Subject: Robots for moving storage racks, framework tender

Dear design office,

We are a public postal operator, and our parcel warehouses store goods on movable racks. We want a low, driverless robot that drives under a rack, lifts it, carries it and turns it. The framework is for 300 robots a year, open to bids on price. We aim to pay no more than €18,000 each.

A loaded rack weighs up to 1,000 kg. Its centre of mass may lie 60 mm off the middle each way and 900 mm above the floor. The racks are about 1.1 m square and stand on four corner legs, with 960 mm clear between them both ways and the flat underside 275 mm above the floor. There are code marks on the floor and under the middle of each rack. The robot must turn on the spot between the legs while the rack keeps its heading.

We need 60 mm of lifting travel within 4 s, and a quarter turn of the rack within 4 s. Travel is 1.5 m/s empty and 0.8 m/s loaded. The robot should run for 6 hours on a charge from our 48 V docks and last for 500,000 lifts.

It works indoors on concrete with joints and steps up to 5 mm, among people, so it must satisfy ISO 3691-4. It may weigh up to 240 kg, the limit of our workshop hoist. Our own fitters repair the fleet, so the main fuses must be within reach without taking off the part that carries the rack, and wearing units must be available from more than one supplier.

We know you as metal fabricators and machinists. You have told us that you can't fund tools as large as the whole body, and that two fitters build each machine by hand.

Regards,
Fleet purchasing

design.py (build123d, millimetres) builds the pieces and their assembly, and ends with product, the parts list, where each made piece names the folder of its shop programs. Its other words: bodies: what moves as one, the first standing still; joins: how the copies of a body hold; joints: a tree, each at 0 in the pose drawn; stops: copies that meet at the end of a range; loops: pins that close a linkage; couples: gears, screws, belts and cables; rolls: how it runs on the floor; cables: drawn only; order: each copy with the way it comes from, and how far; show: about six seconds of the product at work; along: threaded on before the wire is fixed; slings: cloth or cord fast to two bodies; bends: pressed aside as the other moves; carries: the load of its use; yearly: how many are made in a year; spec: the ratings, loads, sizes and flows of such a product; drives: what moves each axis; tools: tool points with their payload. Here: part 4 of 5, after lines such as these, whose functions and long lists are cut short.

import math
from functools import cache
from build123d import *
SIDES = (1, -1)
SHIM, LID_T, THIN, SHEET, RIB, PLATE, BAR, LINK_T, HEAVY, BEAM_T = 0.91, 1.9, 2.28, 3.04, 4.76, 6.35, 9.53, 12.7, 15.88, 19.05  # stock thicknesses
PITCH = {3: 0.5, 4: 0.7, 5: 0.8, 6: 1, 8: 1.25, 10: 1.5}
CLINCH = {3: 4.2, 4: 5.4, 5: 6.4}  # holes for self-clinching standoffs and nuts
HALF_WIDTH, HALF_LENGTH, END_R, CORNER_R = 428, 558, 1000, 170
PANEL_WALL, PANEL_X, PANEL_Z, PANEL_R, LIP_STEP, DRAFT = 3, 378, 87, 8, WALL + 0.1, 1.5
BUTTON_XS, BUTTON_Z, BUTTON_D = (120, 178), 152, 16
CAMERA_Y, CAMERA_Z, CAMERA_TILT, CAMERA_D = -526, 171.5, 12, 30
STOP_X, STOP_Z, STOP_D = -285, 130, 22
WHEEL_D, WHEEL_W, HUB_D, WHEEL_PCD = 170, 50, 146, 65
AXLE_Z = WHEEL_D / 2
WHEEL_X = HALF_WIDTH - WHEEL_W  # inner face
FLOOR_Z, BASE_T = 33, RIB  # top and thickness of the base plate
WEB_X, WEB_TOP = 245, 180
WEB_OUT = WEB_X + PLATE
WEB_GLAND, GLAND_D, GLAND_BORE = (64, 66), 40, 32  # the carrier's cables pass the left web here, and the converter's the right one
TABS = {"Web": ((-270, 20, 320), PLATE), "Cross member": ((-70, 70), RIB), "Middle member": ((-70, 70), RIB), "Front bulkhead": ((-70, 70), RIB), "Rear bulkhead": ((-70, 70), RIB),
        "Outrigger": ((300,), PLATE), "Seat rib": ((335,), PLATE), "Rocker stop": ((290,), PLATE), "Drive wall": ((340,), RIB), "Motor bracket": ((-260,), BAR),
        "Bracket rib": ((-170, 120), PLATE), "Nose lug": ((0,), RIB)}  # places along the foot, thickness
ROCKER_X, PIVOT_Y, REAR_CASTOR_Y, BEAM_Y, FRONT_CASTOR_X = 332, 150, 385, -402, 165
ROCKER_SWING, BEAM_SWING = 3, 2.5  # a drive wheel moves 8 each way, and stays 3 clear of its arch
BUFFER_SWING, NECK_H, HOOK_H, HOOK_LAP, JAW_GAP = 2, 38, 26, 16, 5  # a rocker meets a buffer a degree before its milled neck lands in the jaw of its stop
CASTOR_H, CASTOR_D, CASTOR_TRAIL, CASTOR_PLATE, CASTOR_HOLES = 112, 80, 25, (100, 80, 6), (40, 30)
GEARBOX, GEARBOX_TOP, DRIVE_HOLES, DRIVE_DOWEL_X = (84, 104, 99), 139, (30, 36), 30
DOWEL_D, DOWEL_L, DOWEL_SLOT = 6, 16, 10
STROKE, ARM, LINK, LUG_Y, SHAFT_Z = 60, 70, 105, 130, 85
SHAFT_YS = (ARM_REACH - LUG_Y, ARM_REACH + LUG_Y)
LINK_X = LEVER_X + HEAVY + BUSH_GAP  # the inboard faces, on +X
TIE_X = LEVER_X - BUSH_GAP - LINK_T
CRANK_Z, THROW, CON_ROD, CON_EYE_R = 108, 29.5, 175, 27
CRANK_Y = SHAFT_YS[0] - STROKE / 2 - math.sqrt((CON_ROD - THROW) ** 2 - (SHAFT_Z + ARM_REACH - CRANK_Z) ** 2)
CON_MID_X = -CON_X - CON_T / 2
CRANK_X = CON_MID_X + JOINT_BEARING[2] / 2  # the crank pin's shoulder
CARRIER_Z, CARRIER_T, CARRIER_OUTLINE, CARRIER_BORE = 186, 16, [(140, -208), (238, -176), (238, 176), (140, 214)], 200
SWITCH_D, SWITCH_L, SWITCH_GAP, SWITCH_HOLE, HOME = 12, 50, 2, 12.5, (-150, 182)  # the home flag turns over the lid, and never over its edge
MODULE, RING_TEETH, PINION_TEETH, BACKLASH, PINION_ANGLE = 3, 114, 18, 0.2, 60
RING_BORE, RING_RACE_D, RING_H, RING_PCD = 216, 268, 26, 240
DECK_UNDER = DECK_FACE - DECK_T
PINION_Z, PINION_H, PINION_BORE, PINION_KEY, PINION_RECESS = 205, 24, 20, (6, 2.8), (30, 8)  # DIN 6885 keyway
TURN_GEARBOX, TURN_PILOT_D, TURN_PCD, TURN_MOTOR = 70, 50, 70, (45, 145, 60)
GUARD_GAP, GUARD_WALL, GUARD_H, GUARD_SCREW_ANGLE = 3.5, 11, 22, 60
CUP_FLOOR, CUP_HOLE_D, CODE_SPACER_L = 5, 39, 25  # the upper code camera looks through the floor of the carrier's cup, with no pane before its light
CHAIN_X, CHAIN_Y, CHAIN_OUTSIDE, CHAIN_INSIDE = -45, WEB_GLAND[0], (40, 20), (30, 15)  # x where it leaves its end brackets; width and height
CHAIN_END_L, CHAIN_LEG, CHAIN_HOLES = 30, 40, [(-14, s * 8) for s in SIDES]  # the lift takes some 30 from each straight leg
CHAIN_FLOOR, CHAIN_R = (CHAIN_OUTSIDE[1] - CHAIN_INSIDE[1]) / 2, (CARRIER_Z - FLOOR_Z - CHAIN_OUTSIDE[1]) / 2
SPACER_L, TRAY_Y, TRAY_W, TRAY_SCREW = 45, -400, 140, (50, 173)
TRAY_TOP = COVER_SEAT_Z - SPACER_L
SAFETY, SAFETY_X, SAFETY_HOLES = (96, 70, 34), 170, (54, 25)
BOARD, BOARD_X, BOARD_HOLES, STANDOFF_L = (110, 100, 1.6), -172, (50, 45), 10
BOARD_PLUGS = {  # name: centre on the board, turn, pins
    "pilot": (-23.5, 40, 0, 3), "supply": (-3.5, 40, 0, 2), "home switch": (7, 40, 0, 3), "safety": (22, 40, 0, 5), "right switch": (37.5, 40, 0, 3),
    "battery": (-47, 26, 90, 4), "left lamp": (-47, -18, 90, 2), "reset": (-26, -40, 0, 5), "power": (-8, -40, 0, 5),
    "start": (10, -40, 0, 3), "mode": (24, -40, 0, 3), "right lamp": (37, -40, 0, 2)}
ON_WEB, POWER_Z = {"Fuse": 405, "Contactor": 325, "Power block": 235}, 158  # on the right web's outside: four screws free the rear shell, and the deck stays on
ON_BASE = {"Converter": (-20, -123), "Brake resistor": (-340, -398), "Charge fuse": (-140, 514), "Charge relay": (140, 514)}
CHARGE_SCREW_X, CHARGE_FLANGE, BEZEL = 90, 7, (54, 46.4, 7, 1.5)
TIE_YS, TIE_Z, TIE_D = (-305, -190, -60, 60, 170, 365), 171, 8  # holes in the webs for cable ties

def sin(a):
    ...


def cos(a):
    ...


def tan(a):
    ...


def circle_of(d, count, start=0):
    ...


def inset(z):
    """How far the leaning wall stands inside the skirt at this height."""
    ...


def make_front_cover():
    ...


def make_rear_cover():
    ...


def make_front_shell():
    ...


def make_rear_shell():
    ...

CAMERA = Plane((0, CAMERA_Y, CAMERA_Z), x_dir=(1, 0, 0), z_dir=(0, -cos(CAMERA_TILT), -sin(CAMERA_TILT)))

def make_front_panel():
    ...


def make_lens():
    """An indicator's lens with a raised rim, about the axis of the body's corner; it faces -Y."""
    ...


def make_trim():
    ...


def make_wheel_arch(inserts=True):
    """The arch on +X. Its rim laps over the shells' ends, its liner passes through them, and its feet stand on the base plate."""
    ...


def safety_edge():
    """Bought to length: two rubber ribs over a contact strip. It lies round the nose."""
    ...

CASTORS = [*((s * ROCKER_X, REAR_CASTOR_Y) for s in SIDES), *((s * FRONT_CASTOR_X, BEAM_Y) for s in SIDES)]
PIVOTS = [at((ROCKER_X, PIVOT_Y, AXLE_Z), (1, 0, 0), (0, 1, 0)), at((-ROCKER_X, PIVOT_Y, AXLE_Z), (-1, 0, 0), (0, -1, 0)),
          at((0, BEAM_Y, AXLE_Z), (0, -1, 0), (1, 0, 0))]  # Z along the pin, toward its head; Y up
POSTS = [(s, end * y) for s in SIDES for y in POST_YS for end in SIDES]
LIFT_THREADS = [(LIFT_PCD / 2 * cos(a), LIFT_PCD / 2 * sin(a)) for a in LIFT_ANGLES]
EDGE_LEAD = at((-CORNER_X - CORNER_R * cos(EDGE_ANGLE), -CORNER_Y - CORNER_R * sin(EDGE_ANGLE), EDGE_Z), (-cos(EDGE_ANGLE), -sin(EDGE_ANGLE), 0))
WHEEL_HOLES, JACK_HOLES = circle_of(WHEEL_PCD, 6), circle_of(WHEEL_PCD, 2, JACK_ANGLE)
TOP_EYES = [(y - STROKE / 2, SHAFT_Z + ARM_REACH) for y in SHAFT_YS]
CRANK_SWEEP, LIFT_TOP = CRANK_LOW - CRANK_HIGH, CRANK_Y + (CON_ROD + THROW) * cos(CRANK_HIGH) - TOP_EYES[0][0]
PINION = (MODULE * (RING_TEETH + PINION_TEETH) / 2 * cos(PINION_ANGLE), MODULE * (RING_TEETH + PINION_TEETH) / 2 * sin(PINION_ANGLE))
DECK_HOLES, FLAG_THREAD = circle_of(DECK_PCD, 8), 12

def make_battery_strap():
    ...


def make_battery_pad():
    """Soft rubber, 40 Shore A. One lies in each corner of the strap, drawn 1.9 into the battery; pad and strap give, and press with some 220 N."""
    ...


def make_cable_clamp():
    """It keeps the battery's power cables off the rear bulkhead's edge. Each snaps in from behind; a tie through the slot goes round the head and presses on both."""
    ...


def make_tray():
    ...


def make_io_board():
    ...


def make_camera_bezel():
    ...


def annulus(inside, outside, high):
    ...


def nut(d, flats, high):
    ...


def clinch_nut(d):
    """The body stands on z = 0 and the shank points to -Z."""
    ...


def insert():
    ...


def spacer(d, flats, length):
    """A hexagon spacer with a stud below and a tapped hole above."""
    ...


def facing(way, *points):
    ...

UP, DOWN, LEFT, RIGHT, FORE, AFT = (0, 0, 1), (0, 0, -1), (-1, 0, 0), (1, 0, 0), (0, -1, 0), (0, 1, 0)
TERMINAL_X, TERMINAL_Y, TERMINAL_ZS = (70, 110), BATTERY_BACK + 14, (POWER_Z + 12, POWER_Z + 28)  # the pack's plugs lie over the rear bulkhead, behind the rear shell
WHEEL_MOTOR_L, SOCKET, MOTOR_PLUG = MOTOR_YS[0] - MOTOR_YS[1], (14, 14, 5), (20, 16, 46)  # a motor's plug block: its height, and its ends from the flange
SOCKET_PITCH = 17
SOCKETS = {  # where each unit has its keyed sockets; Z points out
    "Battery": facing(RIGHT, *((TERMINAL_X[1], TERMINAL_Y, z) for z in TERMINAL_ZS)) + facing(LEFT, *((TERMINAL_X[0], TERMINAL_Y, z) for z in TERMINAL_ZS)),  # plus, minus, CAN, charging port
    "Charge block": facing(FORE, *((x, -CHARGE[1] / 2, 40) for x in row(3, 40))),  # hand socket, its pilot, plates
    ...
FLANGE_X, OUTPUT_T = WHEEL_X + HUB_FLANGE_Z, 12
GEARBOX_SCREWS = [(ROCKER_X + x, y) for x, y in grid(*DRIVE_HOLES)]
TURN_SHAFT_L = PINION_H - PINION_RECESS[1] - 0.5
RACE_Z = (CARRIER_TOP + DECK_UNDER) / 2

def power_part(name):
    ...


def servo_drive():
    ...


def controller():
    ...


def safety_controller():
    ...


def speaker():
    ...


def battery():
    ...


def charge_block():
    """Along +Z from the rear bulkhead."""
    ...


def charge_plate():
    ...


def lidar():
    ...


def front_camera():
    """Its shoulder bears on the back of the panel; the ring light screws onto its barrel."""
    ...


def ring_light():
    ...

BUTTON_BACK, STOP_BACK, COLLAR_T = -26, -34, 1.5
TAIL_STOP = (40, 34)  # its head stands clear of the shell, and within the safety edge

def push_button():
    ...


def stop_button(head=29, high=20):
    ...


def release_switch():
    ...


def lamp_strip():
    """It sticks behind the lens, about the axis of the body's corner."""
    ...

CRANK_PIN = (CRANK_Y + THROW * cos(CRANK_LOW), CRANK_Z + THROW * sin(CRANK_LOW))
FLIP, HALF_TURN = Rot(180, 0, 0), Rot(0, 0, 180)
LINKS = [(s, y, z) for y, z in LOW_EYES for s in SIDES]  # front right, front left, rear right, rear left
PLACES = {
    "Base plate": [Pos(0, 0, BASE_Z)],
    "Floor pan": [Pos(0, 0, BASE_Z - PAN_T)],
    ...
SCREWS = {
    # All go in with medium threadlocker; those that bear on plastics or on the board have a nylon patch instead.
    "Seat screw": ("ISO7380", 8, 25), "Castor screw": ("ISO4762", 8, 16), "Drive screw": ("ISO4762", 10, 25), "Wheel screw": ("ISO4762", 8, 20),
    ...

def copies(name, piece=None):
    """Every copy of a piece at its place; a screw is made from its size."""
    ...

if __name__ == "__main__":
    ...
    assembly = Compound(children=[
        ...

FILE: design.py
        *copies("Fuse", power_part("Fuse")),  # Fuse
        *copies("Contactor", power_part("Contactor")),  # Contactor
        *copies("Power block", power_part("Power block")),  # Power block
        *copies("Converter", power_part("Converter")),  # Converter
        *copies("Brake resistor", power_part("Brake resistor")),  # Brake resistor
        *copies("Charge fuse", power_part("Charge fuse")),  # Charge fuse
        *copies("Charge relay", power_part("Charge relay")),  # Charge relay
        *copies("Power screw"),  # Power screw
        *copies("Servo drive", servo_drive()),  # Servo drive
        *copies("Servo screw"),  # Servo screw
        *copies("Battery", battery()),  # Battery
        *copies("Battery pad", make_battery_pad()),  # Battery pad
        *copies("Battery strap", make_battery_strap()),  # Battery strap
        *copies("Strap nut", clinch_nut(5)),  # Strap nut
        *copies("Strap screw"),  # Strap screw
        *copies("Charge block", charge_block()),  # Charge block
        *copies("Charge plate", charge_plate()),  # Charge plate
        *copies("Charge screw"),  # Charge screw
        *copies("Cable clamp", make_cable_clamp()),  # Cable clamp
        *copies("Clamp screw"),  # Clamp screw
        *copies("Tray", make_tray()),  # Tray
        *copies("Tray screw"),  # Tray screw
        *copies("Controller", controller()),  # Controller
        *copies("Safety controller", safety_controller()),  # Safety controller
        *copies("Speaker", speaker()),  # Speaker
        *copies("Speaker screw"),  # Speaker screw
        *copies("Device screw"),  # Device screw
        *copies("Device nut", clinch_nut(4)),  # Device nut
        *copies("Spacer nut", clinch_nut(5)),  # Spacer nut
        *copies("Board standoff", annulus(3, CLINCH[3], STANDOFF_L)),  # Board standoff
        *copies("IO board", make_io_board()),  # IO board
        *copies("Board screw"),  # Board screw
        *copies("Cover spacer", spacer(5, 8, SPACER_L)),  # Cover spacer
        *copies("Lidar", lidar()),  # Lidar
        *copies("Lidar screw"),  # Lidar screw
        *copies("Front panel", make_front_panel()),  # Front panel
        *copies("Front camera", front_camera()),  # Front camera
        *copies("Camera bezel", make_camera_bezel()),  # Camera bezel
        *copies("Ring light", ring_light()),  # Ring light
        *copies("Button", push_button()),  # Button
        *copies("Button light", annulus(11.7, 14.9, 1.1)),  # Button light
        *copies("Button nut", nut(BUTTON_D, 19, 3)),  # Button nut
        *copies("Stop button", stop_button()),  # Stop button
        *copies("Tail stop button", stop_button(*TAIL_STOP)),  # Tail stop button
        *copies("Stop collar", annulus(STOP_D + 0.4, 42, COLLAR_T)),  # Stop collar
        *copies("Stop nut", nut(STOP_D, 27, 6)),  # Stop nut
        *copies("Release switch", release_switch()),  # Release switch
        *copies("Release nut", nut(STOP_D, 27, 6)),  # Release nut
        *copies("Lens", make_lens()),  # Lens
        *copies("Lamp strip", lamp_strip()),  # Lamp strip
        *copies("Front shell", make_front_shell()),  # Front shell
        *copies("Rear shell", make_rear_shell()),  # Rear shell
        *copies("Panel screw"),  # Panel screw
        *copies("Tail screw"),  # Tail screw
        *copies("Wheel arch", make_wheel_arch()),  # Wheel arch
        *copies("Arch insert", insert()),  # Arch insert
        *copies("Arch screw"),  # Arch screw
        *copies("Safety edge", safety_edge()),  # Safety edge
        *copies("Front cover", make_front_cover()),  # Front cover
        *copies("Rear cover", make_rear_cover()),  # Rear cover
        *copies("Trim", make_trim()),  # Trim
        *copies("Cover screw"),  # Cover screw
    ])


# ---------------------------------------------------------------- the product

def each(name, share=0, of=1):
    """The names of a piece's copies, or of one share of them."""
    count = len(PLACES[name]) // of
    return [f"{name}-{k + 1}" for k in range(share * count, (share + 1) * count)]


def every(*names, share=0, of=1):
    return [copy for name in names for copy in each(name, share, of)]


def made(material, finish, *names):
    return {name: {"folder": name.lower().replace(" ", "_"), "material": material, "finish": finish} for name in names}


def bought(what, finish, grams, material="steel", **more):
    return {"bought": what, "finish": finish, "material": material, "grams": grams, **more}


def tapped(d, points, z, depth, pitch=None):
    return [{"male": False, "d": d, "pitch": pitch or PITCH[d], "from": [x, y, z], "to": [x, y, z + depth]} for x, y in points]


def threaded(d, z0, z1, pitch=None):
    return [{"male": True, "d": d, "pitch": pitch or PITCH[d], "from": [0, 0, z0], "to": [0, 0, z1]}]


S355, S235, ALLOY, CRMO = "structural steel S355", "mild steel S235", "aluminium 6061-T6", "alloy steel 42CrMo4"
FRAME_BLACK, COVER_BLACK, LINK_GREY, MOTOR_BLACK = "#262424 paint", "#3a3a3c plastic", "#5b6670 paint", "#1c1c1e paint"
WHEEL_DRIVE = "wheel drive: 48 V 750 W servo motor, 3000 rpm, with 24 V brake and PL d sine-cosine encoder with two outputs, on a right-angle gearbox 16:1"
LIFT_DRIVE = "lift drive: 48 V 750 W servo motor, 3000 rpm, with 24 V brake and absolute encoder, on a planetary gearbox 250:1 with taper roller output bearings"
TURN_DRIVE = "turn drive: 48 V 400 W servo motor, 3000 rpm, with 24 V brake and multi-turn absolute encoder, on a right-angle gearbox 40:1"
CASTOR = "swivel castor, twin 80 mm polyurethane wheels, 350 kg"
SLEWING = "sealed four-point ball slewing ring 216 x 348 x 30, outer gear module 3, 114 teeth"
SPHERICAL = "spherical plain bearing GE20 C, 20 x 35 x 16"
BALL_BEARING = "sealed ball bearing 61917-2RS, 85 x 120 x 18"

CABLE_CHAIN = "cable chain 15 x 30 inside, bend radius 63, that opens along its outside, with two end brackets and their strain relief combs"
CHARGE_SET = "charging contact block 60 V 35 A, with a separately wired, finger-proof 15 A socket with pilot contact for a hand charger"
PUSH_BUTTON = "push button 16 mm, two make contacts 24 V 2 A, with ring light"
RING_20 = bought("retaining ring DIN 471 20 x 1.2", "blackened steel", 1.3, "spring steel", flexible=True)

PIECES = {
    **made(S355, FRAME_BLACK, "Base plate", "Web", "Cross member", "Front bulkhead", "Rear bulkhead", "Middle member", "Outrigger", "Seat rib", "Rocker stop", "Drive wall",
           "Motor bracket", "Bracket rib", "Skirt", "Nose lug", "Tail lug"),
    **made(S355, LINK_GREY, "Rocker arm", "Castor beam", "Drive plate", "Castor plate", "Pivot tube", "Lever shaft", "Shaft plug", "Lever", "Drive arm"),
    **made(S355, "zinc steel", "Link", "Tie rod", "Connecting rod", "Cover post", "Battery strap"),
    **made(S235, "zinc steel", "Camera bridge", "Tray"),
    **made("aluminium 5052-H32", FRAME_BLACK, "Carrier lid", "Floor pan"),
    **made("stainless spring steel 301", "stainless steel", "Guide shim"),
    **made("acetal (POM)", "black plastic", "Mesh guard", "Cable clamp"),
    **made(CRMO, "blackened steel", "Pivot pin", "Link pin", "Main pin", "Stub shaft", "Guide post", "Crank"),
    **made("case-hardening steel 16MnCr5", "steel", "Pinion"),
    **made(ALLOY, "aluminium", "Carrier lug", "Guide block", "Crank housing"),
    **made(ALLOY, FRAME_BLACK, "Pivot seat", "Carrier", "Deck"),
    **made(ALLOY, "#3c3a3a paint", "Wheel hub"),
    **made("rubber", "#88888a rubber", "Deck mat"),
    **made(ALLOY, "#e8601c paint", "Camera bezel"),
    **made("TPU", "#302e2e rubber", "Tyre"),  # polyurethane, 95 Shore A
    **made("rubber", "black rubber", "Battery pad"),
    **made("FR4", "green plastic", "IO board"),
    **made("ABS", COVER_BLACK, "Front panel", "Front cover", "Rear cover"),
    **made("ABS", "white plastic", "Front shell", "Rear shell"),
    **made("ABS", "#363436 plastic", "Wheel arch"),
    **made("PC", "#1a1a1c plastic", "Lens"),
    **made("acrylic", "#e07020 plastic", "Trim"),
    **{name: {"bought": f"{standard} M{d}x{length}", "finish": "blackened steel"} for name, (standard, d, length) in SCREWS.items()},
    **{name: {"bought": f"ISO2338 {DOWEL_D}x{DOWEL_L}"} for name in ("Seat dowel", "Drive dowel", "Ring dowel", "Deck dowel")},
    **{name: bought("flanged dry bush ISO 3547 20 x 23 x 21.5", "bronze", 19, "bronze") for name in ("Pivot bush", "Shaft bush")},
    **{name: bought("flanged dry bush ISO 3547 20 x 23 x 11.5", "bronze", 12, "bronze") for name in ("Link bush", "Tie bush", "Rod bush")},
    **{name: RING_20 for name in ("Pivot ring", "Link ring")},
    "Guide bush": bought("dry bush ISO 3547 25 x 28 x 50", "bronze", 48, "bronze"),
    "Post washer": bought("washer ISO 7093 M10", "zinc steel", 12),
    "Link washer": bought("shim ring DIN 988 20 x 28 x 1", "steel", 2.4),
    "Crank washer": bought("washer ISO 7093 M8, hardened", "zinc steel", 6),
    "Pinion washer": bought("shaft end washer 6.6 x 28 x 2", "zinc steel", 9),
    "Arch insert": {"bought": "INSERT M4x4"},
    "Buffer": bought("rubber buffer 25 x 30 with M6 stud", "black rubber", 26, "rubber", threads=threaded(6, 0, -BASE_T)),
    **{name: {"bought": "CLINCH M4"} for name in ("Tail nut", "Code nut", "Device nut")},
    **{name: {"bought": "CLINCH M5"} for name in ("Post nut", "Strap nut", "Spacer nut")},
    "Board standoff": {"bought": f"STANDOFF M3x{STANDOFF_L}"},
    "Grommet": bought("push-in cable grommet for an 8 mm hole", "black rubber", 0.2, "rubber"),
    "Web grommet": bought(f"open rubber grommet for a {GLAND_D} mm hole in 6 mm plate, bore {GLAND_BORE}", "black rubber", 9, "rubber", flexible=True),
    "Cover spacer": bought("hexagon spacer M5 x 45, male-female", "zinc steel", 18, threads=threaded(5, 0, -5) + tapped(5, [(0, 0)], SPACER_L, -10)),
    **{name: bought(f"hexagon spacer M4 x {length}, male-female", "zinc steel", 7, threads=threaded(4, 0, -5) + tapped(4, [(0, 0)], length, -8))
       for name, length in (("Lid spacer", GUARD_H), ("Code spacer", CODE_SPACER_L))},
    "Chain end": bought(CABLE_CHAIN, "black plastic", 55, "PA6"),  # each with half of the links' mass
    "Bellows": bought("folding bellows of coated fabric 530 x 488, 12 to 85 high, with self-adhesive hook-and-loop cuffs", "black fabric", 220, "fabric"),
    "Castor top": bought(CASTOR, "zinc steel", 480),
    "Castor fork": bought(CASTOR, "zinc steel", 420),
    "Castor wheel": bought(CASTOR, "#b5651d plastic", 420, "polyurethane"),
    **{name: bought(WHEEL_DRIVE, "aluminium", 3600, "aluminium", threads=tapped(10, [(s * x, y) for x, y in GEARBOX_SCREWS], GEARBOX_TOP, -20))
       for s, name in zip(SIDES, ("Right gearbox", "Left gearbox"))},
    "Wheel motor": bought(WHEEL_DRIVE, MOTOR_BLACK, 3100, "aluminium"),
    "Wheel flange": bought(WHEEL_DRIVE, "steel", 1300, threads=tapped(8, WHEEL_HOLES, 0, -OUTPUT_T)),
    "Lift gearbox": bought(LIFT_DRIVE, "aluminium", 7400, threads=tapped(10, LIFT_THREADS, 0, 20)),
    "Lift motor": bought(LIFT_DRIVE, MOTOR_BLACK, 3100, "aluminium"),
    "Lift shaft": bought(LIFT_DRIVE, "steel", 900),
    "Turn gearbox": bought(TURN_DRIVE, "aluminium", 1700, "aluminium", threads=tapped(6, circle_of(TURN_PCD, 4, 45), 0, -14)),
    "Turn motor": bought(TURN_DRIVE, MOTOR_BLACK, 1600, "aluminium"),
    "Turn shaft": bought(TURN_DRIVE, "steel", 270, threads=tapped(6, [(0, 0)], TURN_SHAFT_L, -18)),
    "Inner ring": bought(SLEWING, "steel", 3900),
    "Toothed ring": bought(SLEWING, "steel", 6800, threads=tapped(10, DECK_HOLES, DECK_UNDER, -RING_H)),
    "Bearing shell": bought(SPHERICAL, "steel", 35),
    "Bearing ball": bought(SPHERICAL, "steel", 30),
    "Bearing outer": bought(BALL_BEARING, "steel", 380),
    "Bearing inner": bought(BALL_BEARING, "steel", 170),
    "Switch": bought("inductive proximity switch M12, 4 mm range, 24 V 10 mA", "chrome", 28, "brass", threads=threaded(SWITCH_D, 0, -SWITCH_L, 1)),
    "Safety switch": bought("inductive safety switch M12, PL d, with two pulse-tested outputs, 24 V 20 mA", "chrome", 30, "brass", threads=threaded(SWITCH_D, 0, -SWITCH_L, 1)),
    "Switch nut": bought("lock nut M12 x 1", "chrome", 4, "brass", threads=tapped(SWITCH_D, [(0, 0)], 0, 4, 1)),
    "Battery": bought("lithium iron phosphate battery 48 V 44 Ah, 100 A, with protection board, thermistor, CAN, on/off input, switched charging port and two handles", "#2a4f8f paint", 21000),
    "Charge block": bought(CHARGE_SET, "black plastic", 420, "PA6"),
    "Charge plate": bought(CHARGE_SET, "copper", 48, "copper"),
    "Fuse": bought("fuse holder 58 V with two links, 100 A and 10 A", "black plastic", 110, "PA6"),
    "Contactor": bought("safety contactor 48 V 150 A with precharge and mirror contact, coil 24 V 4 W", "#d8d4c8 plastic", 330, "PA6"),
    "Charge fuse": bought("two-pole fuse holder 80 V with two outlets, 50 A and 20 A", "black plastic", 90, "PA6"),
    "Charge relay": bought("two-pole DC relay 60 V 50 A with mirror contact, coil 24 V 3 W", "#d8d4c8 plastic", 150, "PA6"),
    "Power block": bought("two-pole distribution block 125 A, with four fused 30 A outlets", "grey plastic", 180, "PA6"),
    "Converter": bought("DC converter 48 V to 24 V, 10 A", "aluminium", 280, "aluminium"),
    "Brake resistor": bought("braking resistor 1.5 ohm in an aluminium case, for 2 kJ a stop", "aluminium", 220, "aluminium"),
    "Servo drive": bought("servo drive 48 V 20 A, 60 A peak, with 24 V logic supply, CANopen, two-channel safe torque off, braking chopper, and brake output with release input, on a thermal pad",
                          "#2c2c30 paint", 360, "aluminium"),
    "Safety controller": bought("two-channel safety controller 24 V 6 W, category 3, PL d, with pulse-tested inputs, CAN, and speed and ramp monitoring from two sine-cosine encoders",
                                "#e8c820 plastic", 340, "PA6"),
    "Controller": bought("navigation controller 24 V 18 W with WLAN, CAN and Ethernet switch", "#50555c paint", 850, "aluminium"),
    "Speaker": bought("speaker 8 ohm 3 W", "black plastic", 110),
    "Code camera": bought("code reading camera with ring light, 24 V 3 W", "#202022 paint", 110, "aluminium"),
    "Lidar": bought("2D safety laser scanner 24 V 5 W, type 3, PL d, with two safety outputs, inputs that choose its field, and Ethernet", "#08080a plastic", 500, "PC"),
    "Front camera": bought("camera 24 V 4 W with M30 barrel and ring light", "#141416 paint", 80, "aluminium", threads=threaded(CAMERA_D, 4.5, -PANEL_WALL, 0.75)),
    "Ring light": bought("camera 24 V 4 W with M30 barrel and ring light", "white plastic", 10, "PC", threads=tapped(CAMERA_D, [(0, 0)], BEZEL[3], 3.5, 0.75)),
    "Button": bought(PUSH_BUTTON, "#404044 paint", 16, "aluminium", threads=threaded(BUTTON_D, 0, -14, 1)),
    "Button light": bought(PUSH_BUTTON, "white plastic", 0.1, "PC"),
    "Button nut": bought("lock nut M16 x 1", "chrome", 3, "brass", threads=tapped(BUTTON_D, [(0, 0)], 0, 3, 1)),
    "Stop button": bought("emergency stop button 22 mm, two break contacts 24 V 3 A", "#d81e2c plastic", 35, "PA6", threads=threaded(STOP_D, COLLAR_T, -16, 1.5)),
    "Tail stop button": bought("emergency stop button 22 mm with 40 mm head, two break contacts 24 V 3 A", "#d81e2c plastic", 45, "PA6", threads=threaded(STOP_D, COLLAR_T, -16, 1.5)),
    "Stop collar": bought("yellow legend ring 42 mm for a stop button", "#e8e020 plastic", 2, "PC"),
    "Release switch": bought("key switch 22 mm whose key comes out only when off, one make and one break contact 24 V 3 A", "black plastic", 40, "PA6", threads=threaded(STOP_D, 0, -16, 1.5)),
    **{name: bought("lock nut M22 x 1.5", "black plastic", 2, "PA6", threads=tapped(STOP_D, [(0, 0)], 0, 6, 1.5)) for name in ("Stop nut", "Release nut")},
    "Lamp strip": bought("LED light bar 24 V 1 W, self-adhesive", "white plastic", 9, "PC"),
    "Safety edge": bought("pressure-sensitive safety edge 27 x 11, 24 V, with 8k2 end resistor and self-adhesive rail", "#242224 rubber", 380, "rubber EPDM"),
}

ROCKERS, HANDS = ("right rocker", "left rocker"), ("right", "left")
PLACE_NAMES = ("rear right", "rear left", "front right", "front left")  # castors
LINK_NAMES = ("front right link", "front left link", "rear right link", "rear left link")


def castor_on(k):
    return every("Castor plate", "Castor top", "Castor screw", share=k, of=4)


def pinned(*numbers):
    return [f"Link {part}-{n}" for n in numbers for part in ("pin", "washer", "ring")]


BODIES = {
    "frame": ["Base plate-1"],
    **{ROCKERS[k]: [f"{HANDS[k].title()} gearbox-1", *every("Rocker arm", "Drive plate", "Wheel motor", "Drive dowel", "Drive screw", share=k, of=2),
                    *every("Pivot tube", "Pivot bush", share=k, of=3), *castor_on(k)] for k in (0, 1)},
    **{f"{HANDS[k]} wheel": every("Wheel flange", "Wheel hub", "Tyre", "Wheel screw", share=k, of=2) for k in (0, 1)},
    "beam": ["Castor beam-1", *every("Pivot tube", "Pivot bush", share=2, of=3), *castor_on(2), *castor_on(3)],
    **{f"{name} fork": [f"Castor fork-{k + 1}"] for k, name in enumerate(PLACE_NAMES)},
    **{f"{name} castor": [f"Castor wheel-{k + 1}"] for k, name in enumerate(PLACE_NAMES)},
    "crank": every("Lift shaft", "Crank", "Crank screw", "Bearing inner", "Bearing ball", "Crank washer", "Pin screw"),
    "connecting rod": every("Connecting rod", "Rod bush", "Bearing shell"),
    "front lever": [*every("Lever shaft", "Shaft plug", "Lever", "Shaft bush", share=0, of=2), *every("Drive arm", "Main pin", "Keeper screw"), *pinned(1, 2, 9)],
    "rear lever": [*every("Lever shaft", "Shaft plug", "Lever", "Shaft bush", share=1, of=2), *pinned(3, 4, 10, 11)],
    **{f"{HANDS[k]} tie rod": every("Tie rod", "Tie bush", share=k, of=2) for k in (0, 1)},
    **{name: every("Link", "Link bush", share=k, of=4) for k, name in enumerate(LINK_NAMES)},
    "carrier": [*every("Carrier", "Carrier lug", "Lug screw", "Guide post", "Post washer", "Post screw", "Turn gearbox", "Turn motor", "Turn screw",
                       "Inner ring", "Ring dowel", "Ring screw", "Mesh guard", "Guard screw", "Lid spacer", "Carrier lid", "Lid screw", "Code spacer"),
                "Switch-2", *each("Switch nut", 2, 3), "Code camera-1", *each("Code screw", 0, 2), *every("Chain end", "Chain screw", share=1, of=2), *pinned(5, 6, 7, 8)],
    "pinion": every("Turn shaft", "Pinion", "Pinion washer", "Pinion screw"),
    "deck": every("Deck", "Deck mat", "Toothed ring", "Deck dowel", "Deck screw", "Home flag"),
}


def joined(kind, firsts, seconds):
    """Joins pairs in turn; the shorter list is shared out over the longer."""
    count = max(len(firsts), len(seconds))
    return [[firsts[k * len(firsts) // count], seconds[k * len(seconds) // count], kind] for k in range(count)]


UPRIGHTS = every(*TABS, "Skirt")
ARMS = every("Rocker arm", "Castor beam")
JOINS = [  # all welds are MIG fillets
    *joined("weld", UPRIGHTS, ["Base plate-1"]),
    *[[plate, web, "weld"] for plate in every("Cross member", "Middle member", "Bracket rib", "Front bulkhead", "Rear bulkhead") for web in each("Web")],
    *[join for name, skirt in (("Outrigger", "Skirt-2"), ("Seat rib", "Skirt-2"), ("Rocker stop", "Skirt-2"), ("Drive wall", "Skirt-1"))
      for hosts in (each("Web"), [skirt]) for join in joined("weld", each(name), hosts)],
    *joined("weld", ["Motor bracket-1"], ["Cross member-1", "Bracket rib-1"]),
    *joined("weld", each("Tail lug"), ["Skirt-2"]),
    *joined("weld", each("Pivot tube"), ARMS), *joined("weld", each("Drive plate"), ARMS[:2]), *joined("weld", each("Castor plate"), ARMS + ARMS[2:]),
    *joined("weld", each("Lever"), each("Lever shaft")), *joined("weld", each("Shaft plug"), each("Lever shaft")), ["Drive arm-1", "Lever shaft-1", "weld"],
    *[join for bushes, host in (("Pivot bush", "Pivot tube"), ("Shaft bush", "Shaft plug"), ("Link bush", "Link"), ("Tie bush", "Tie rod"), ("Rod bush", "Connecting rod"),
                                ("Bearing shell", "Connecting rod"), ("Guide bush", "Guide block"), ("Seat dowel", "Pivot seat"), ("Ring dowel", "Inner ring"),
                                ("Deck dowel", "Toothed ring"), ("Bearing inner", "Crank"), ("Post nut", "Cover post"), ("Tail nut", "Tail lug"), ("Code nut", "Camera bridge"),
                                ("Strap nut", "Battery strap"), ("Device nut", "Tray"), ("Spacer nut", "Tray"), ("Board standoff", "Tray"), ("Grommet", "Skirt"))
      for join in joined("press", each(bushes), each(host))],
    *joined("press", each("Arch insert"), each("Wheel arch")),  # they are melted in
    *joined("press", each("Charge plate"), ["Charge block-1"]),  # they come moulded into the bought block
    *joined("press", each("Drive dowel"), every("Right gearbox", "Left gearbox")),
    *joined("press", each("Link pin"), [*every("Lever", "Carrier lug"), "Lever-1", "Lever-3", "Lever-4"]),
    *[join for ring, pin in (("Pivot ring", "Pivot pin"), ("Link ring", "Link pin")) for join in joined("snap", each(ring), each(pin))],
    *joined("snap", each("Web grommet"), each("Web")),
    *joined("overmould", each("Tyre"), each("Wheel hub")),
    *joined("glue", every("Lens", "Lamp strip", "Front shell"), ["Front panel-1"]), *joined("glue", each("Safety edge"), each("Skirt")),
    *joined("glue", ["Bellows-1"], every("Front cover", "Rear cover", "Carrier lid")),
    ["Trim-1", "Front cover-1", "glue"], ["Deck mat-1", "Deck-1", "glue"], *joined("glue", each("Battery pad"), ["Battery strap-1"]),
]

X, Y, Z = [1, 0, 0], [0, 1, 0], [0, 0, 1]


def hinge(name, on, where, axis, moves=None, **more):
    return {"name": name, "type": "hinge", "on": on, "moves": moves or name, "at": list(where), "axis": axis, **more}


SWINGS = dict(zip((*ROCKERS, "beam"), (ROCKER_SWING, ROCKER_SWING, BEAM_SWING)))
JOINTS = [
    # The floor sets the suspension: it swings only where a wheel meets a bump or a dip.
    *[hinge(name, "frame", tuple(pivot.position), axis, range=[-swing, swing], holds_by="load") for (name, swing), pivot, axis in zip(SWINGS.items(), PIVOTS, (X, X, Y))],
    *[hinge(f"{hand} wheel", rocker, (s * (WHEEL_X + WHEEL_W / 2), 0, AXLE_Z), X) for s, hand, rocker in zip(SIDES, HANDS, ROCKERS)],
    *[hinge(f"{name} swivel", on, (x, y, CASTOR_H - 14), Z, f"{name} fork") for name, on, (x, y) in zip(PLACE_NAMES, (*ROCKERS, "beam", "beam"), CASTORS)],
    *[hinge(f"{name} castor", f"{name} fork", (x, y + CASTOR_TRAIL, CASTOR_D / 2), X) for name, (x, y) in zip(PLACE_NAMES, CASTORS)],
    hinge("lift crank", "frame", (CRANK_X, CRANK_Y, CRANK_Z), [-1, 0, 0], "crank", range=[0, CRANK_SWEEP]),
    hinge("connecting rod", "crank", (CON_MID_X, *CRANK_PIN), X),  # a spherical bearing, which also tilts
    *[hinge(name, "frame", (0, y, SHAFT_Z), [-1, 0, 0]) for name, y in zip(("front lever", "rear lever"), SHAFT_YS)],
    *[hinge(f"{hand} tie rod", "front lever", (s * (TIE_X + LINK_T / 2), *TOP_EYES[0]), X) for s, hand in zip(SIDES, HANDS)],
    *[hinge(name, "front lever" if y < 0 else "rear lever", (s * (LINK_X + LINK_T / 2), y, z), X) for name, (s, y, z) in zip(LINK_NAMES, LINKS)],
    {"name": "lift", "type": "slide", "on": "frame", "moves": "carrier", "at": [0, 0, CARRIER_Z], "axis": Z, "range": [0, LIFT_TOP]},
    hinge("deck turn", "carrier", (0, 0, RACE_Z), Z, "deck"),
    hinge("pinion", "carrier", (*PINION, PINION_Z), Z),
]

LOOPS = [
    {"between": ["connecting rod", "front lever"], "at": [CON_MID_X, *TOP_EYES[0]], "axis": X},
    *[{"between": [f"{hand} tie rod", "rear lever"], "at": [s * (TIE_X + LINK_T / 2), *TOP_EYES[1]], "axis": X} for s, hand in zip(SIDES, HANDS)],
    *[{"between": [name, "carrier"], "at": [s * (LINK_X + LINK_T / 2), y, z + LINK], "axis": X} for name, (s, y, z) in zip(LINK_NAMES, LINKS)],
]


STOPS_OF_SWING = [  # a rocker's neck lands in its jaw both ways; the beam meets the buffer on the side that goes down
    *[{"joint": name, "at": s * ROCKER_SWING, "between": [ARMS[k], f"Rocker stop-{k + 1}"]} for k, name in enumerate(ROCKERS) for s in SIDES],
    *[{"joint": "beam", "at": s * BEAM_SWING, "between": [ARMS[2], name]} for s, name in zip(SIDES, each("Buffer", 2, 3))],
]


# ---------------------------------------------------------------- order of assembly

def put(names, way=UP, travel=260, **more):
    return [{"put": names if isinstance(names, list) else [names], "from": list(way), "travel": travel, **more}]


def own_axis(copy):
    name, _, number = copy.rpartition("-")
    return tuple(round(v, 5) + 0.0 for v in Plane(PLACES[name][int(number) - 1]).z_dir)


def axially(names, travel=40, sign=1):
    """Each copy comes along its own Z, or against it; those that share a direction share a step."""
    ways = dict.fromkeys(own_axis(copy) for copy in names)
    return [step for way in ways for step in put([c for c in names if own_axis(c) == way], [sign * v for v in way], travel)]


def lowered(names, aside):
    """Lowered beside their places, then pushed home."""
    return [{"put": names, "path": [list(aside), [0, 0, 260]]}]


def first(names):
    return [{"put": names if isinstance(names, list) else [names]}]


def group(name, *steps):
    return [{"group": name, "steps": [step for some in steps for step in some]}]


def castor_steps(k):
    return put(every("Castor top", "Castor fork", "Castor wheel", share=k, of=4), DOWN, 60) + axially(each("Castor screw", k, 4), 110)


def pivot_steps(k):
    """Bushes, both seats, the pin and its ring."""
    return axially(each("Pivot bush", k, 3)) + axially(each("Pivot seat", k, 3)) + axially(each("Seat dowel", k, 3), 30, -1) + \
        axially(each("Pivot pin", k, 3), 150, -1) + axially(each("Pivot ring", k, 3), 10)


def rocker_group(k):
    unit, out = [f"{HANDS[k].title()} gearbox-1", f"Wheel motor-{k + 1}", f"Wheel flange-{k + 1}"], (SIDES[k], 0, 0)
    return group(f"{HANDS[k]} drive", first(unit), axially(each("Drive dowel", k, 2))) + group(
        ROCKERS[k], first(ARMS[k]), put(f"Pivot tube-{k + 1}", out, 80), put([f"Drive plate-{k + 1}", f"Castor plate-{k + 1}"], DOWN, 120),
        put(f"@{HANDS[k]} drive", DOWN, 120), axially(each("Drive screw", k, 2), 60), castor_steps(k), pivot_steps(k))


def bushed(name, rod_copy, bushes):
    return group(name, first(rod_copy), axially(bushes, 25))


def lever_group(k):
    extra = put("Drive arm-1", LEFT, 120) if k == 0 else []
    pins = [c for c in BODIES[("front lever", "rear lever")[k]] if c.startswith("Link pin")]
    return group(("front lever", "rear lever")[k], first(f"Lever shaft-{k + 1}"), extra, put(f"Lever-{2 * k + 1}", RIGHT, 80), put(f"Lever-{2 * k + 2}", LEFT, 80),
                 axially(each("Shaft plug", k, 2)), axially(each("Shaft bush", k, 2), 30), axially(pins[:2], 40, -1))


def retained(numbers, travel=10):
    """A washer and a ring go onto each of these link pins."""
    return [step for part in ("washer", "ring") for step in axially([f"Link {part}-{n}" for n in numbers], travel)]


def link_group(k):
    return group(f"lug {k + 1}", first(f"Carrier lug-{k + 1}"), axially([f"Link pin-{k + 5}"], 40, -1)) + group(
        LINK_NAMES[k], first(f"Link-{k + 1}"), axially(each("Link bush", k, 4), 20), put(f"@lug {k + 1}", (LINKS[k][0], 0, 0), 30), retained([k + 5]))


def ordered(*steps):
    return [step for some in steps for step in some]


ORDER = ordered(
    # frame
    first("Base plate-1"), put(each("Web")), put(every("Cross member", "Middle member", "Outrigger", "Seat rib", "Rocker stop", "Drive wall")),
    put("Motor bracket-1"), put("Bracket rib-1"), put(every("Front bulkhead", "Rear bulkhead")),
    put(each("Nose lug")), put("Skirt-1", FORE, 500), put("Skirt-2", AFT, 500), put(each("Tail lug")),
    axially(each("Tail nut"), 15), axially(each("Grommet"), 15), axially(each("Web grommet"), 20),
    # lift linkage
    axially(["Switch-1", "Safety switch-1"], 55, -1), axially(each("Switch nut")[:4], 45),
    *[bushed(f"guide {k + 1}", f"Guide block-{k + 1}", [f"Guide bush-{k + 1}"]) for k in (0, 1)], put(each("Guide shim")), put(["@guide 1", "@guide 2"]), axially(each("Guide screw")),
    put(every("Lift gearbox", "Lift motor", "Lift shaft")), lowered(["Crank housing-1"], (-55, 0, 0)), lowered(each("Lift screw"), (-75, 0, 0)),
    group("crank bearing", first(every("Bearing outer", "Bearing inner"))), group("crank", first("Crank-1"), put("@crank bearing", RIGHT, 45)),
    lowered(["@crank"], (-50, 0, 0)), axially(["Crank screw-1"], 55),
    *[link_group(k) for k in range(4)], *[bushed(f"{HANDS[k]} tie rod", f"Tie rod-{k + 1}", each("Tie bush", k, 2)) for k in (0, 1)],
    *[lever_group(k) for k in (0, 1)],
    group("linkage", first("@front lever"), put([f"@{hand} tie rod" for hand in HANDS]), put("@rear lever", AFT), axially(each("Link pin")[8:], 40, -1), retained((9, 10, 11), 8),
          *[put(f"@{name}", (s, 0, 0), 30) for name, (s, _, _) in zip(LINK_NAMES, LINKS)], retained((1, 2, 3, 4))),
    put("@linkage"), axially(each("Stub shaft"), 40, -1), axially(each("Stub screw"), 20),
    group("bearing", first(every("Bearing shell", "Bearing ball"))),
    group("connecting rod", first("Connecting rod-1"), axially(each("Rod bush"), 20), put("@bearing", RIGHT, 25)),
    put("@connecting rod", LEFT, 30, turn={"at": [CRANK_X, *CRANK_PIN], "axis": X, "angle": 40}), axially(["Crank washer-1"], 10), axially(["Pin screw-1"], 25),
    axially(["Main pin-1"], 75, -1), axially(["Keeper screw-1"], 25),
    # electrics on the frame
    group("floor camera", first("Camera bridge-1"), axially(each("Code nut")), axially(["Code camera-2"]), axially(each("Code screw", 1, 2), 50)), put("@floor camera"), axially(each("Bridge screw")),
    put("Chain end-1"), axially(each("Chain screw", 0, 2)),
    put(each("Servo drive")), lowered(each("Servo screw")[:4], (0, -45, 0)), lowered(each("Servo screw")[4:], (0, 45, 0)),
    put(every(*ON_BASE)), axially(each("Power screw")[2 * len(ON_WEB):], 60), put("Lidar-1"), axially(each("Lidar screw"), 70),
    # carrier
    group("slewing ring", first(every("Inner ring", "Toothed ring")), axially(each("Ring dowel"), 20, -1), axially(each("Deck dowel"))),
    group("carrier", first("Carrier-1"), put(every("Turn gearbox", "Turn motor", "Turn shaft"), DOWN, 60), axially(each("Turn screw")), put("Pinion-1", UP, 40),
          put("Pinion washer-1", UP, 30), axially(["Pinion screw-1"]), put("@slewing ring", UP, 50), axially(each("Ring screw")),
          axially(each("Lid spacer")), axially(each("Guide post")), put(each("Post washer"), UP, 40), axially(each("Post screw")),
          axially(["Switch-2"], 60, -1), axially(each("Switch nut", 2, 3)),
          axially(each("Code spacer")), put("Code camera-1", DOWN, 50), axially(each("Code screw", 0, 2)), put("Chain end-2", DOWN, 40), axially(each("Chain screw", 1, 2))),
    put("@carrier"), axially(each("Lug screw")),  # four setting pins hold the lugs for this step, and come out again
    # running gear
    put(each("Buffer")), *[rocker_group(k) for k in (0, 1)],
    group("beam", first("Castor beam-1"), put("Pivot tube-3", FORE, 80), put(["Castor plate-3", "Castor plate-4"], DOWN, 80), castor_steps(2), castor_steps(3), pivot_steps(2)),
    put("@beam"), *[[{"put": [f"@{name}"], "path": [[0, 0, 5], [s * (HOOK_LAP + 2), 0, 0], [0, 0, 260]]}] for s, name in zip(SIDES, ROCKERS)],  # each neck goes sideways into its jaw
    axially(each("Seat screw"), 25),
    put(every(*ON_WEB)), axially(each("Power screw")[:2 * len(ON_WEB)], 60),
    # tray, battery and tail
    group("tray", first("Tray-1"), axially(every("Device nut", "Spacer nut"), 15), axially(each("Board standoff"), 20, -1)),
    put("@tray"), axially(each("Tray screw"), 20), put(every("Controller", "Safety controller", "Speaker", "Cover spacer")), axially(every("Device screw", "Speaker screw")),
    put("IO board-1"), axially(each("Board screw")),
    put(every("Charge block", "Charge plate"), AFT, 100), axially(each("Charge screw"), 90), put("Stop collar-2", AFT, 80), put("Tail stop button-1", AFT, 90), axially(["Stop nut-2"]),
    put("Release switch-1", AFT, 90), axially(["Release nut-1"]),
    put("Cable clamp-1", AFT, 60), axially(each("Clamp screw")),
    put("Battery-1"), group("strap", first("Battery strap-1"), axially(each("Strap nut"), 15), put(each("Battery pad"), DOWN, 180)), put("@strap"), axially(each("Strap screw")),
    # covers and wheels
    *[group(f"post {k + 1}", first(post), axially(each("Post nut", k, len(POSTS)), 15)) for k, post in enumerate(each("Cover post"))],
    put([f"@post {k + 1}" for k in range(len(POSTS))]), axially(each("Foot screw"), 20),
    group("nose", first("Front panel-1"), put("Front shell-1", FORE, 520), *[axially(every("Button", "Button light", share=k, of=4)) for k in range(4)], axially(each("Button nut"), 30),
          put("Stop collar-1", FORE, 60), put("Stop button-1", FORE, 80), axially(["Stop nut-1"]), axially(["Front camera-1"], 30, -1),
          *[[{"put": [copy], "path": [list(CAMERA.z_dir * 5.5), [0, -50, 0]]}] for copy in ("Camera bezel-1", "Ring light-1")],
          put(each("Lens"), FORE, 40), put(each("Lamp strip"), AFT, 40)),
    put("@nose", FORE, 560), axially(each("Panel screw"), 60), put("Rear shell-1", AFT, 560), axially(each("Tail screw")),
    put("Safety edge-1", FORE, 200), put("Safety edge-2", AFT, 200),
    group("front cover", first("Front cover-1"), put("Trim-1", UP, 20)), put(["@front cover", "Rear cover-1"]), axially(each("Cover screw")),
    put("Bellows-1", UP, 60), put("Mesh guard-1", UP, 60), put("Carrier lid-1", UP, 60), axially(every("Lid screw", "Guard screw"), 50),
    *[group(f"{HANDS[k]} arch", first(f"Wheel arch-{k + 1}"), axially(each("Arch insert", k, 2), 20)) + put(f"@{HANDS[k]} arch", (s, 0, 0), 60) for k, s in enumerate(SIDES)],
    axially(each("Arch screw"), 20),
    # Each tyre is moulded onto its hub.
    *[group(f"{HANDS[k]} wheel", first(f"Wheel hub-{k + 1}"), [{"put": [f"Tyre-{k + 1}"], "in_place": "poured"}]) + put(f"@{HANDS[k]} wheel", (s, 0, 0), 80) for k, s in enumerate(SIDES)],
    axially(each("Wheel screw")), put("Floor pan-1", DOWN, 20), axially(each("Pan screw"), 15),
    group("deck", first("Deck-1"), put("Deck mat-1", UP, 20), axially(["Home flag-1"])), put("@deck"), axially(each("Deck screw")),
)


# ---------------------------------------------------------------- cables

ROOT = Pos(0, 0, SOCKET[2])
LAMP_LEAD_Z = 160
ENDS = {  # where cables leave each piece; Z points out
    **{name: [place * ROOT for place in places] for name, places in SOCKETS.items()},
    "IO board": {name: Pos(x, y, BOARD[2]) for name, (x, y, _, _) in BOARD_PLUGS.items()},
    "Button": facing(DOWN, (0, 0, BUTTON_BACK)),
    **dict.fromkeys(("Stop button", "Tail stop button", "Release switch"), facing(DOWN, (0, 0, STOP_BACK))),
    **dict.fromkeys(("Switch", "Safety switch"), facing(DOWN, (0, 0, -SWITCH_L))), "Speaker": facing(LEFT, (-20, 0, 22)), "Safety edge": [EDGE_LEAD * FLIP],
    "Lamp strip": facing(AFT, (0, inset(LAMP_LEAD_Z) + PANEL_WALL + 4.1 - CORNER_R, LAMP_LEAD_Z)),
}
_ = None  # in a route: as at the point before


def run(copy, end, *moves):
    """A body, and the corners of a route from one of a copy's ends. A number goes so far straight on."""
    name, _, number = copy.rpartition("-")
    start = Plane(PLACES[name][int(number) - 1] * ENDS[name][end])
    points = [start.origin]
    for move in moves:
        points.append(Vector(*(old if new is None else new for old, new in zip(points[-1], move))) if isinstance(move, tuple) else points[-1] + start.z_dir * move)
    return next((body for body, members in BODIES.items() if copy in members), "frame"), points


def bent(points, r):
    """Points and headings along a route whose corners are rounded."""
    ways = [(b - a).normalized() for a, b in zip(points, points[1:])]
    stations = [(points[0], ways[0])]
    for corner, before, after in zip(points[1:], ways, ways[1:]):
        back = r * tan(before.get_angle(after) / 2)
        stations += [(corner - before * back, before), (corner + after * back, after)] if back > 0.2 else []
    stations.append((points[-1], ways[-1]))
    return [b for a, b in zip([None, *stations], stations) if a is None or (b[0] - a[0]).length > 0.2]


def cable(d, colour, start, end):
    """Two runs meet in a straight line if they lie on one body, and in a free loop if they don't."""
    runs = [(start[0], start[1] + end[1][::-1])] if start[0] == end[0] else [start, (end[0], end[1][::-1])]
    return {"d": d, "finish": f"{colour} rubber", "through": [[body, [round(v, 2) for v in point], [round(v, 4) for v in way]]
                                                              for body, points in runs for point, way in bent(points, 3.4 * d)]}


def board(plug, z, *moves):
    return run("IO board-1", plug, (_, _, z), *moves)


# The lanes' heights: on the base plate, beside the webs, over the lift gearbox, and three layers over the webs
FLOOR_LANE, UNDER_LANE, SIDE_LANE, MID_LANE = FLOOR_Z + 14, POWER_Z, TIE_Z, TRAY_TOP + 20
LOWER, MIDDLE, UPPER = (WEB_TOP + 8 + 7 * k for k in range(3))
LANE_X, OUTER_X, NOSE_Y = WEB_OUT + 14, 364, -476  # beside a web, outboard of a wheel motor's plugs, and between tray and front bulkhead
GLAND_Z, CHAIN_LOW, CHAIN_HIGH = WEB_GLAND[1], FLOOR_Z + CHAIN_OUTSIDE[1] / 2, CARRIER_Z - CHAIN_OUTSIDE[1] / 2
MOTOR_Y, ENCODER_Y, HOME_Y, CODE_Y = (CHAIN_Y + aside for aside in (9.5, 1, -4.5, -10.5))  # side by side in grommet and chain
POWER, MOTOR, TWIN, SMALL_MOTOR, BUS, FEED, SIGNAL, LEAD = 8, 11, 10, 9, 6, 5, 4.5, 4
STRAIGHT = 25  # a power cable runs straight for the length of its plug


def rising(servo, socket, z, *moves):
    return run(f"Servo drive-{servo}", socket, (_, _, z), *moves)


def from_tail(k, start, *moves):
    """The k-th lead from the tail, along the right web to the safety controller."""
    x, y = LANE_X - 13 + 6 * k, -264 - 6 * k
    return cable(SIGNAL, "yellow", run(*start, *moves, (x, 240, UPPER), (_, y, _)), run("Safety controller-1", k or 10, 18, (_, -310, UPPER), (_, y, _)))


def from_nose(k, start):
    """The k-th lead along the tray's front edge to the safety controller."""
    y = -458 - 6 * k
    return cable(SIGNAL, "yellow", (start[0], [*start[1], Vector(-125, y, UPPER)]), run("Safety controller-1", 6 + k, (_, y, _), (100, _, UPPER)))


def round_chain(d, colour, y, start, end):
    """Two runs, on frame and carrier, that end with the chain's straight legs and meet round its bend."""
    x = CHAIN_X + CHAIN_LEG
    lead = cable(d, colour, ("frame", [*start, Vector(x, y, CHAIN_LOW)]), ("carrier", [*end, Vector(x, y, CHAIN_HIGH)]))
    k = sum(body == "frame" for body, *_ in lead["through"])
    lead["through"][k:k] = [[body, [round(x + CHAIN_R * sin(a), 2), y, round(CHAIN_LOW + CHAIN_R * (1 - cos(a)), 2)], [round(cos(a), 4), 0, round(sin(a), 4)]]
                            for body, a in (("frame", 30), ("carrier", 150))]
    return lead


def chained(d, colour, y, start, end):
    """Down the left web's outside, through its grommet and round the chain to a unit on the carrier."""
    x, z = start[1][-1].X, start[1][-1].Z
    return round_chain(d, colour, y, [*start[1], Vector(x, y, z), Vector(x, y, GLAND_Z), Vector(-200, y, GLAND_Z), Vector(-110, y, CHAIN_LOW)], end[1])

# Rails
#   48 V, 100 A: battery - fuse - contactor - power block, in 16 mm2 singles; the battery's minus goes straight to the block.
#     The block feeds each of the four servo drives through a 30 A fuse and a 2 x 4 mm2 cable (20 A rated, 60 A for seconds).
#     The power button's second contact switches the battery on and off, by way of the IO board and the battery's violet cable, which also carries CAN.
#   Charging, up to 58 V: the battery's switched port - charge fuse - 50 A link - charge relay - plates, 35 A in 2 x 6 mm2; and - 20 A link - hand socket, 15 A in 2 x 2.5 mm2.
#     The relay parts both plates from all else. The safety controller closes it only at standstill on the dock's floor code, with the hand socket empty,
#     and gives no torque until its mirror contact shows it open again. The socket's pilot goes to the IO board: while a plug is in, the drives stay off.
#   24 V, 10 A: the converter, fed through the holder's 10 A link, ahead of the contactor. It feeds the controller (18 W), which passes 24 V on to the lidar (5 W)
#     and the three cameras (10 W) in their Ethernet cables; the IO board (0.3 A); and the safety controller, which passes it on to the drives' logic and brakes (2.6 A).
#     So the drives, their encoders and CAN stay alive through every stop.
#   5 V, 0.5 A and 3.3 V, 0.1 A: regulators on the IO board, for its controller chip and CAN transceiver.
# Motors: drives 1 and 2 run the right and left wheel, 3 the lift, 4 the deck's turn. Each has one orange cable for the three phases (4 mm2; 2.5 mm2 for the turn)
#   and the brake, which the drive lifts from its 24 V logic supply, and one green cable for the encoder. The wheels ramp at 1 m/s2, and at 0.5 m/s2 with the deck up.
# Bus: 24 V, both channels of safe torque off, the stop request, the brake release and CAN, from the safety controller through drives 1, 3, 4 and 2 to the controller.
# Safety: each of these has a yellow cable of its own to the safety controller: both stop buttons, both safety edges with their end resistors, the lidar, the contactor,
#   the charge relay, the release switch, each wheel encoder's second output, and the safety switch that answers while the deck is down.
#   Speed: from the two encoders and that switch alone it limits the speed, and chooses the lidar's field: 1.7 m/s and 2.2 m with the deck down, 0.8 m/s and 0.8 m
#     with it up or the switch silent, shorter fields at lower speeds, and 0.1 m/s astern or at the dock, where the edges serve. The brakes alone stop the full load within each field.
#   Every stop (category 1): the drives brake at 1 m/s2, and the encoders watch that ramp. At standstill, or as soon as the speed
#     lags the ramp by 0.1 s, both channels of safe torque off fall and the brakes close. Overspeed does so at once.
#   Protective stop: the lidar's field. The contactor stays in; 2 s after the field is clear the speaker warns, and the robot goes on by itself.
#   Emergency stop: a button, an edge, overspeed or a missed ramp. It also opens the contactor, and only the reset button ends it.
#   Release: turned on with its key at standstill, the tail's switch takes the torque off and lifts both wheel brakes, so that the robot can be pushed.
#     While it is on there is no reset and no torque, and the speaker sounds. A stop button, an edge or more than 0.3 m/s closes the brakes again,
#     until the key has been turned off and on. A flat robot is woken by the hand charger.
# IO board: four buttons with their ring lights, the lift's upper switch, the deck's home switch, the socket's pilot and both lamps. It passes CAN and the reset button's
#   second contact on to the safety controller, and has no part in a stop. The controller drives the speaker. There is no fan.
#   The lift's switches answer over the last 10 mm each way; its absolute encoder ends the stroke.
# The bundles are tied to the holes along the webs' upper edges; a slack loop to each wheel motor gives its rocker's swing. The carrier's four cables are of chain grade.
#   They pass the left web in a grommet, and are tied to the combs at both ends of the chain, so no plug takes their flexing. Ties and plugs aren't drawn
CABLES = [
    cable(POWER, "red", run("Battery-1", 0), run("Fuse-1", 0, (_, TERMINAL_Y, _))),
    cable(POWER, "black", run("Battery-1", 1, (255, _, _), (352, 420, _), (_, 260, _)), run("Power block-1", 1, (352, _, _))),
    cable(POWER, "red", run("Fuse-1", 1, (368, _, _)), run("Contactor-1", 0, (368, _, _))),
    cable(POWER, "red", run("Contactor-1", 1, (368, _, _)), run("Power block-1", 0, (368, _, _))),
    cable(FEED, "red", run("Fuse-1", 2, (306, _, _), (_, 380, MIDDLE), (_, 70, _), (_, _, GLAND_Z), (175, _, _), (100, -55, FLOOR_LANE)), run("Converter-1", 0, (_, -55, _))),
    cable(FEED, "black", run("Power block-1", 2, (316, _, _), (_, 195, MIDDLE), (_, 64, _), (_, _, GLAND_Z), (182, _, _), (106, -62, FLOOR_LANE)), run("Converter-1", 1, (_, -62, _))),
    cable(TWIN, "black", run("Battery-1", 3, (-60, _, _)), run("Charge fuse-1", 0, (_, _, TERMINAL_ZS[1]))),
    cable(TWIN, "black", run("Charge fuse-1", 2), run("Charge relay-1", 0)),
    cable(TWIN, "black", run("Charge relay-1", 1, (_, _, 175)), run("Charge block-1", 2, (_, _, 175))),
    cable(POWER, "black", run("Charge fuse-1", 1, (_, _, 168)), run("Charge block-1", 0, (_, _, 168))),
    cable(LEAD, "grey", run("Charge block-1", 1, (_, _, MIDDLE + 2), (7 - LANE_X, 480, UPPER), (_, -268, _)), board("pilot", MIDDLE, (_, -268, _))),
    cable(POWER, "black", run("Power block-1", 5, STRAIGHT + 15, (278, 90, UNDER_LANE), (_, -70, _), (282, -140, SIDE_LANE), (_, -250, _), (268, -305, _)), rising(1, 1, 186)),
    cable(POWER, "black", run("Power block-1", 4, (_, -200, _), (_, -262, LOWER), (-LANE_X, _, _), (-300, _, 200), (-OUTER_X, _, _)), rising(2, 1, 200)),
    cable(POWER, "black", run("Power block-1", 3, (_, 40, _), (_, -40, 185), (OUTER_X + 6, -160, _)), rising(3, 1, 185)),
    cable(POWER, "black", run("Power block-1", 6, STRAIGHT + 15, (_, 90, UNDER_LANE), (_, -214, _), (_, -276, LOWER + 3), (100, _, LOWER), (-WEB_X, _, _)), rising(4, 1, LOWER)),
    cable(BUS, "black", run("Brake resistor-1", 0, (_, _, SIDE_LANE)), rising(2, 2, SIDE_LANE)),
    *[cable(d, colour, rising(k + 1, 3 + n, z, (_, -295, _)), run(f"Wheel motor-{k + 1}", n, STRAIGHT))
      for k in (0, 1) for n, (d, colour, z) in enumerate(((MOTOR, "orange", 193), (SIGNAL, "green", 198)))],
    *[cable(d, colour, run("Lift motor-1", 1 - n, 2 * STRAIGHT, (235, _, 193), (LANE_X, _, _)), rising(3, 3 + n, 193)) for n, (d, colour) in enumerate(((MOTOR, "orange"), (SIGNAL, "green")))],
    round_chain(CHAIN_OUTSIDE[1], "black", CHAIN_Y, *[[Vector(CHAIN_X, CHAIN_Y, z)] for z in (CHAIN_LOW, CHAIN_HIGH)]),
    *[chained(d, colour, y, rising(4, 3 + n, 186, (-x - 68, -190, _), (-x, -70, _)), run("Turn motor-1", 1 - n, (-120 - 12 * n, _, _), (_, y, CHAIN_HIGH)))
      for n, (d, colour, x, y) in enumerate(((SMALL_MOTOR, "orange", LANE_X + 25, MOTOR_Y), (SIGNAL, "green", LANE_X + 36, ENCODER_Y)))],
    chained(FEED, "blue", CODE_Y, run("Controller-1", 3, (_, -243, _), (-50, _, LOWER), (-LANE_X - 8, _, _)), run("Code camera-1", 0, (-120, _, _), (_, CODE_Y, CHAIN_HIGH))),
    chained(LEAD, "grey", HOME_Y, board("home switch", MIDDLE, (_, -308, _), (_, -280, UPPER), (-LANE_X - 14, _, _)), run("Switch-2", 0, (_, _, 155), (-142, HOME_Y, CHAIN_HIGH))),
    cable(BUS, "violet", run("Safety controller-1", 5, (_, -318, _), (240, _, MIDDLE)), rising(1, 0, MIDDLE)),
    *[cable(BUS, "violet", rising(fore, a, 142, (_, -347, 178)), rising(aft, b, 142, (_, -297, 178))) for fore, a, aft, b in ((1, 5, 3, 0), (2, 0, 4, 5))],
    cable(BUS, "violet", rising(3, 5, LOWER), rising(4, 0, LOWER)),
    cable(BUS, "violet", rising(2, 5, UPPER, (-WEB_X, -312, _), (-90, _, _)), run("Controller-1", 1, (_, -312, _))),
    cable(SIGNAL, "violet", run("Battery-1", 2, (7 - LANE_X, _, _), (_, 400, MIDDLE)), board("battery", MIDDLE, (7 - LANE_X, _, _))),
    cable(FEED, "grey", run("Converter-1", 2, (_, _, MID_LANE)), run("Controller-1", 2, 50)),
    cable(SIGNAL, "grey", run("Converter-1", 3, (_, _, MID_LANE), (_, -270, _)), board("supply", LOWER, (_, -335, _), (-130, -295, MID_LANE))),
    cable(FEED, "grey", run("Converter-1", 4, (_, _, MID_LANE), (45, -170, _), (_, -270, _)), run("Safety controller-1", 0, 45)),
    cable(FEED, "blue", run("Code camera-2", 0, (_, -80, _), (12, -140, MID_LANE)), run("Controller-1", 4, 50)),
    cable(FEED, "blue", run("Front camera-1", 0, (107, _, _)), run("Controller-1", 5, STRAIGHT, (107, _, _))),
    cable(FEED, "blue", run("Lidar-1", 1, (-107, _, _), (_, NOSE_Y, _), (_, _, MID_LANE)), run("Controller-1", 0, STRAIGHT, (-107, _, _))),
    cable(LEAD, "grey", run("Speaker-1", 0, 22, (_, _, LOWER), (230, NOSE_Y, _)), run("Controller-1", 6, (_, NOSE_Y, _))),
    from_tail(0, ("Charge relay-1", 2), (_, _, 160), (_, 492, UPPER), (215, 490, _), (_, 400, _)),
    from_tail(1, ("Release switch-1", 0), 18, (_, _, UPPER)),
    from_tail(2, ("Tail stop button-1", 0), 16, (_, _, UPPER)),
    from_tail(3, ("Safety edge-2", 0), 33, (_, _, UPPER)),
    from_tail(4, ("Contactor-1", 2), 17, (LANE_X + 25, _, UPPER)),
    from_nose(0, board("safety", UPPER)),
    from_nose(1, run("Stop button-1", 0, 20, (_, _, UPPER), (-WEB_X, -464, _))),
    from_nose(2, run("Safety edge-1", 0, 35, (_, _, UPPER), (-WEB_X, -470, _))),
    cable(SIGNAL, "yellow", run("Lidar-1", 0, (SAFETY_X + 30, _, _), (_, NOSE_Y, _)), run("Safety controller-1", 9, (_, NOSE_Y, _))),
    cable(SIGNAL, "yellow", run("Safety controller-1", 11, (_, -322, _), (-190, _, _), (-230, _, LOWER), (-LANE_X - 5, _, _), (SOCKET_PITCH - ROCKER_X, _, UPPER), (_, -295, _)),
          run("Wheel motor-2", 2, STRAIGHT)),
    cable(LEAD, "yellow", run("Safety controller-1", 12, (_, -285, _), (130, -251, _), (70, _, LOWER), (-LANE_X - 20, _, _), (_, -LUG_Y, _)), run("Safety switch-1", 0, (-LANE_X - 20, _, _))),
    cable(SIGNAL, "yellow", run("Safety controller-1", 13, (_, -328, _), (235, _, UPPER), (ROCKER_X + SOCKET_PITCH, _, _), (_, -275, _)), run("Wheel motor-1", 2, STRAIGHT)),
    cable(LEAD, "grey", run("Switch-1", 0, 14, (_, -287, _), (230, _, _), (40, -308, 165)), board("right switch", MIDDLE, (_, -325, _), (_, _, 165))),
    *[cable(LEAD, "grey", run(f"Button-{n}", 0, 20, (_, _, LOWER)), board(plug, LOWER)) for n, plug in ((4, "reset"), (3, "power"))],
    *[cable(LEAD, "grey", run(f"Button-{n}", 0, 20, (_, _, MIDDLE), (60, y, _)), board(plug, MIDDLE, (_, y, _))) for n, plug, y in ((1, "start", NOSE_Y - 10), (2, "mode", NOSE_Y - 5))],
    cable(LEAD, "grey", run("Lamp strip-2", 0, 60, (_, _, MIDDLE)), board("left lamp", MIDDLE)),
    cable(LEAD, "grey", run("Lamp strip-1", 0, 25, (_, _, MIDDLE), (230, NOSE_Y, _)), board("right lamp", MIDDLE, (_, NOSE_Y, _))),
]


MOTOR_TORQUE, SMALL_MOTOR_TORQUE, MOTOR_SPEED = 2.39, 1.27, 3000 * 6  # N m of the 750 W and 400 W servos, degrees a second
TURN_RATIO = 40 * RING_TEETH / PINION_TEETH


def drive(joint, by, torque, ratio, efficiency, overload):
    rated = torque * ratio * efficiency
    return {"joint": joint, "by": by, "rated": round(rated), "peak": round(rated * overload), "speed": round(MOTOR_SPEED / ratio), "brake": True}


LIFT, PAYLOAD = drive("lift crank", ["Lift gearbox-1", "Lift shaft-1"], MOTOR_TORQUE, 250, 0.85, 1.3), 1000
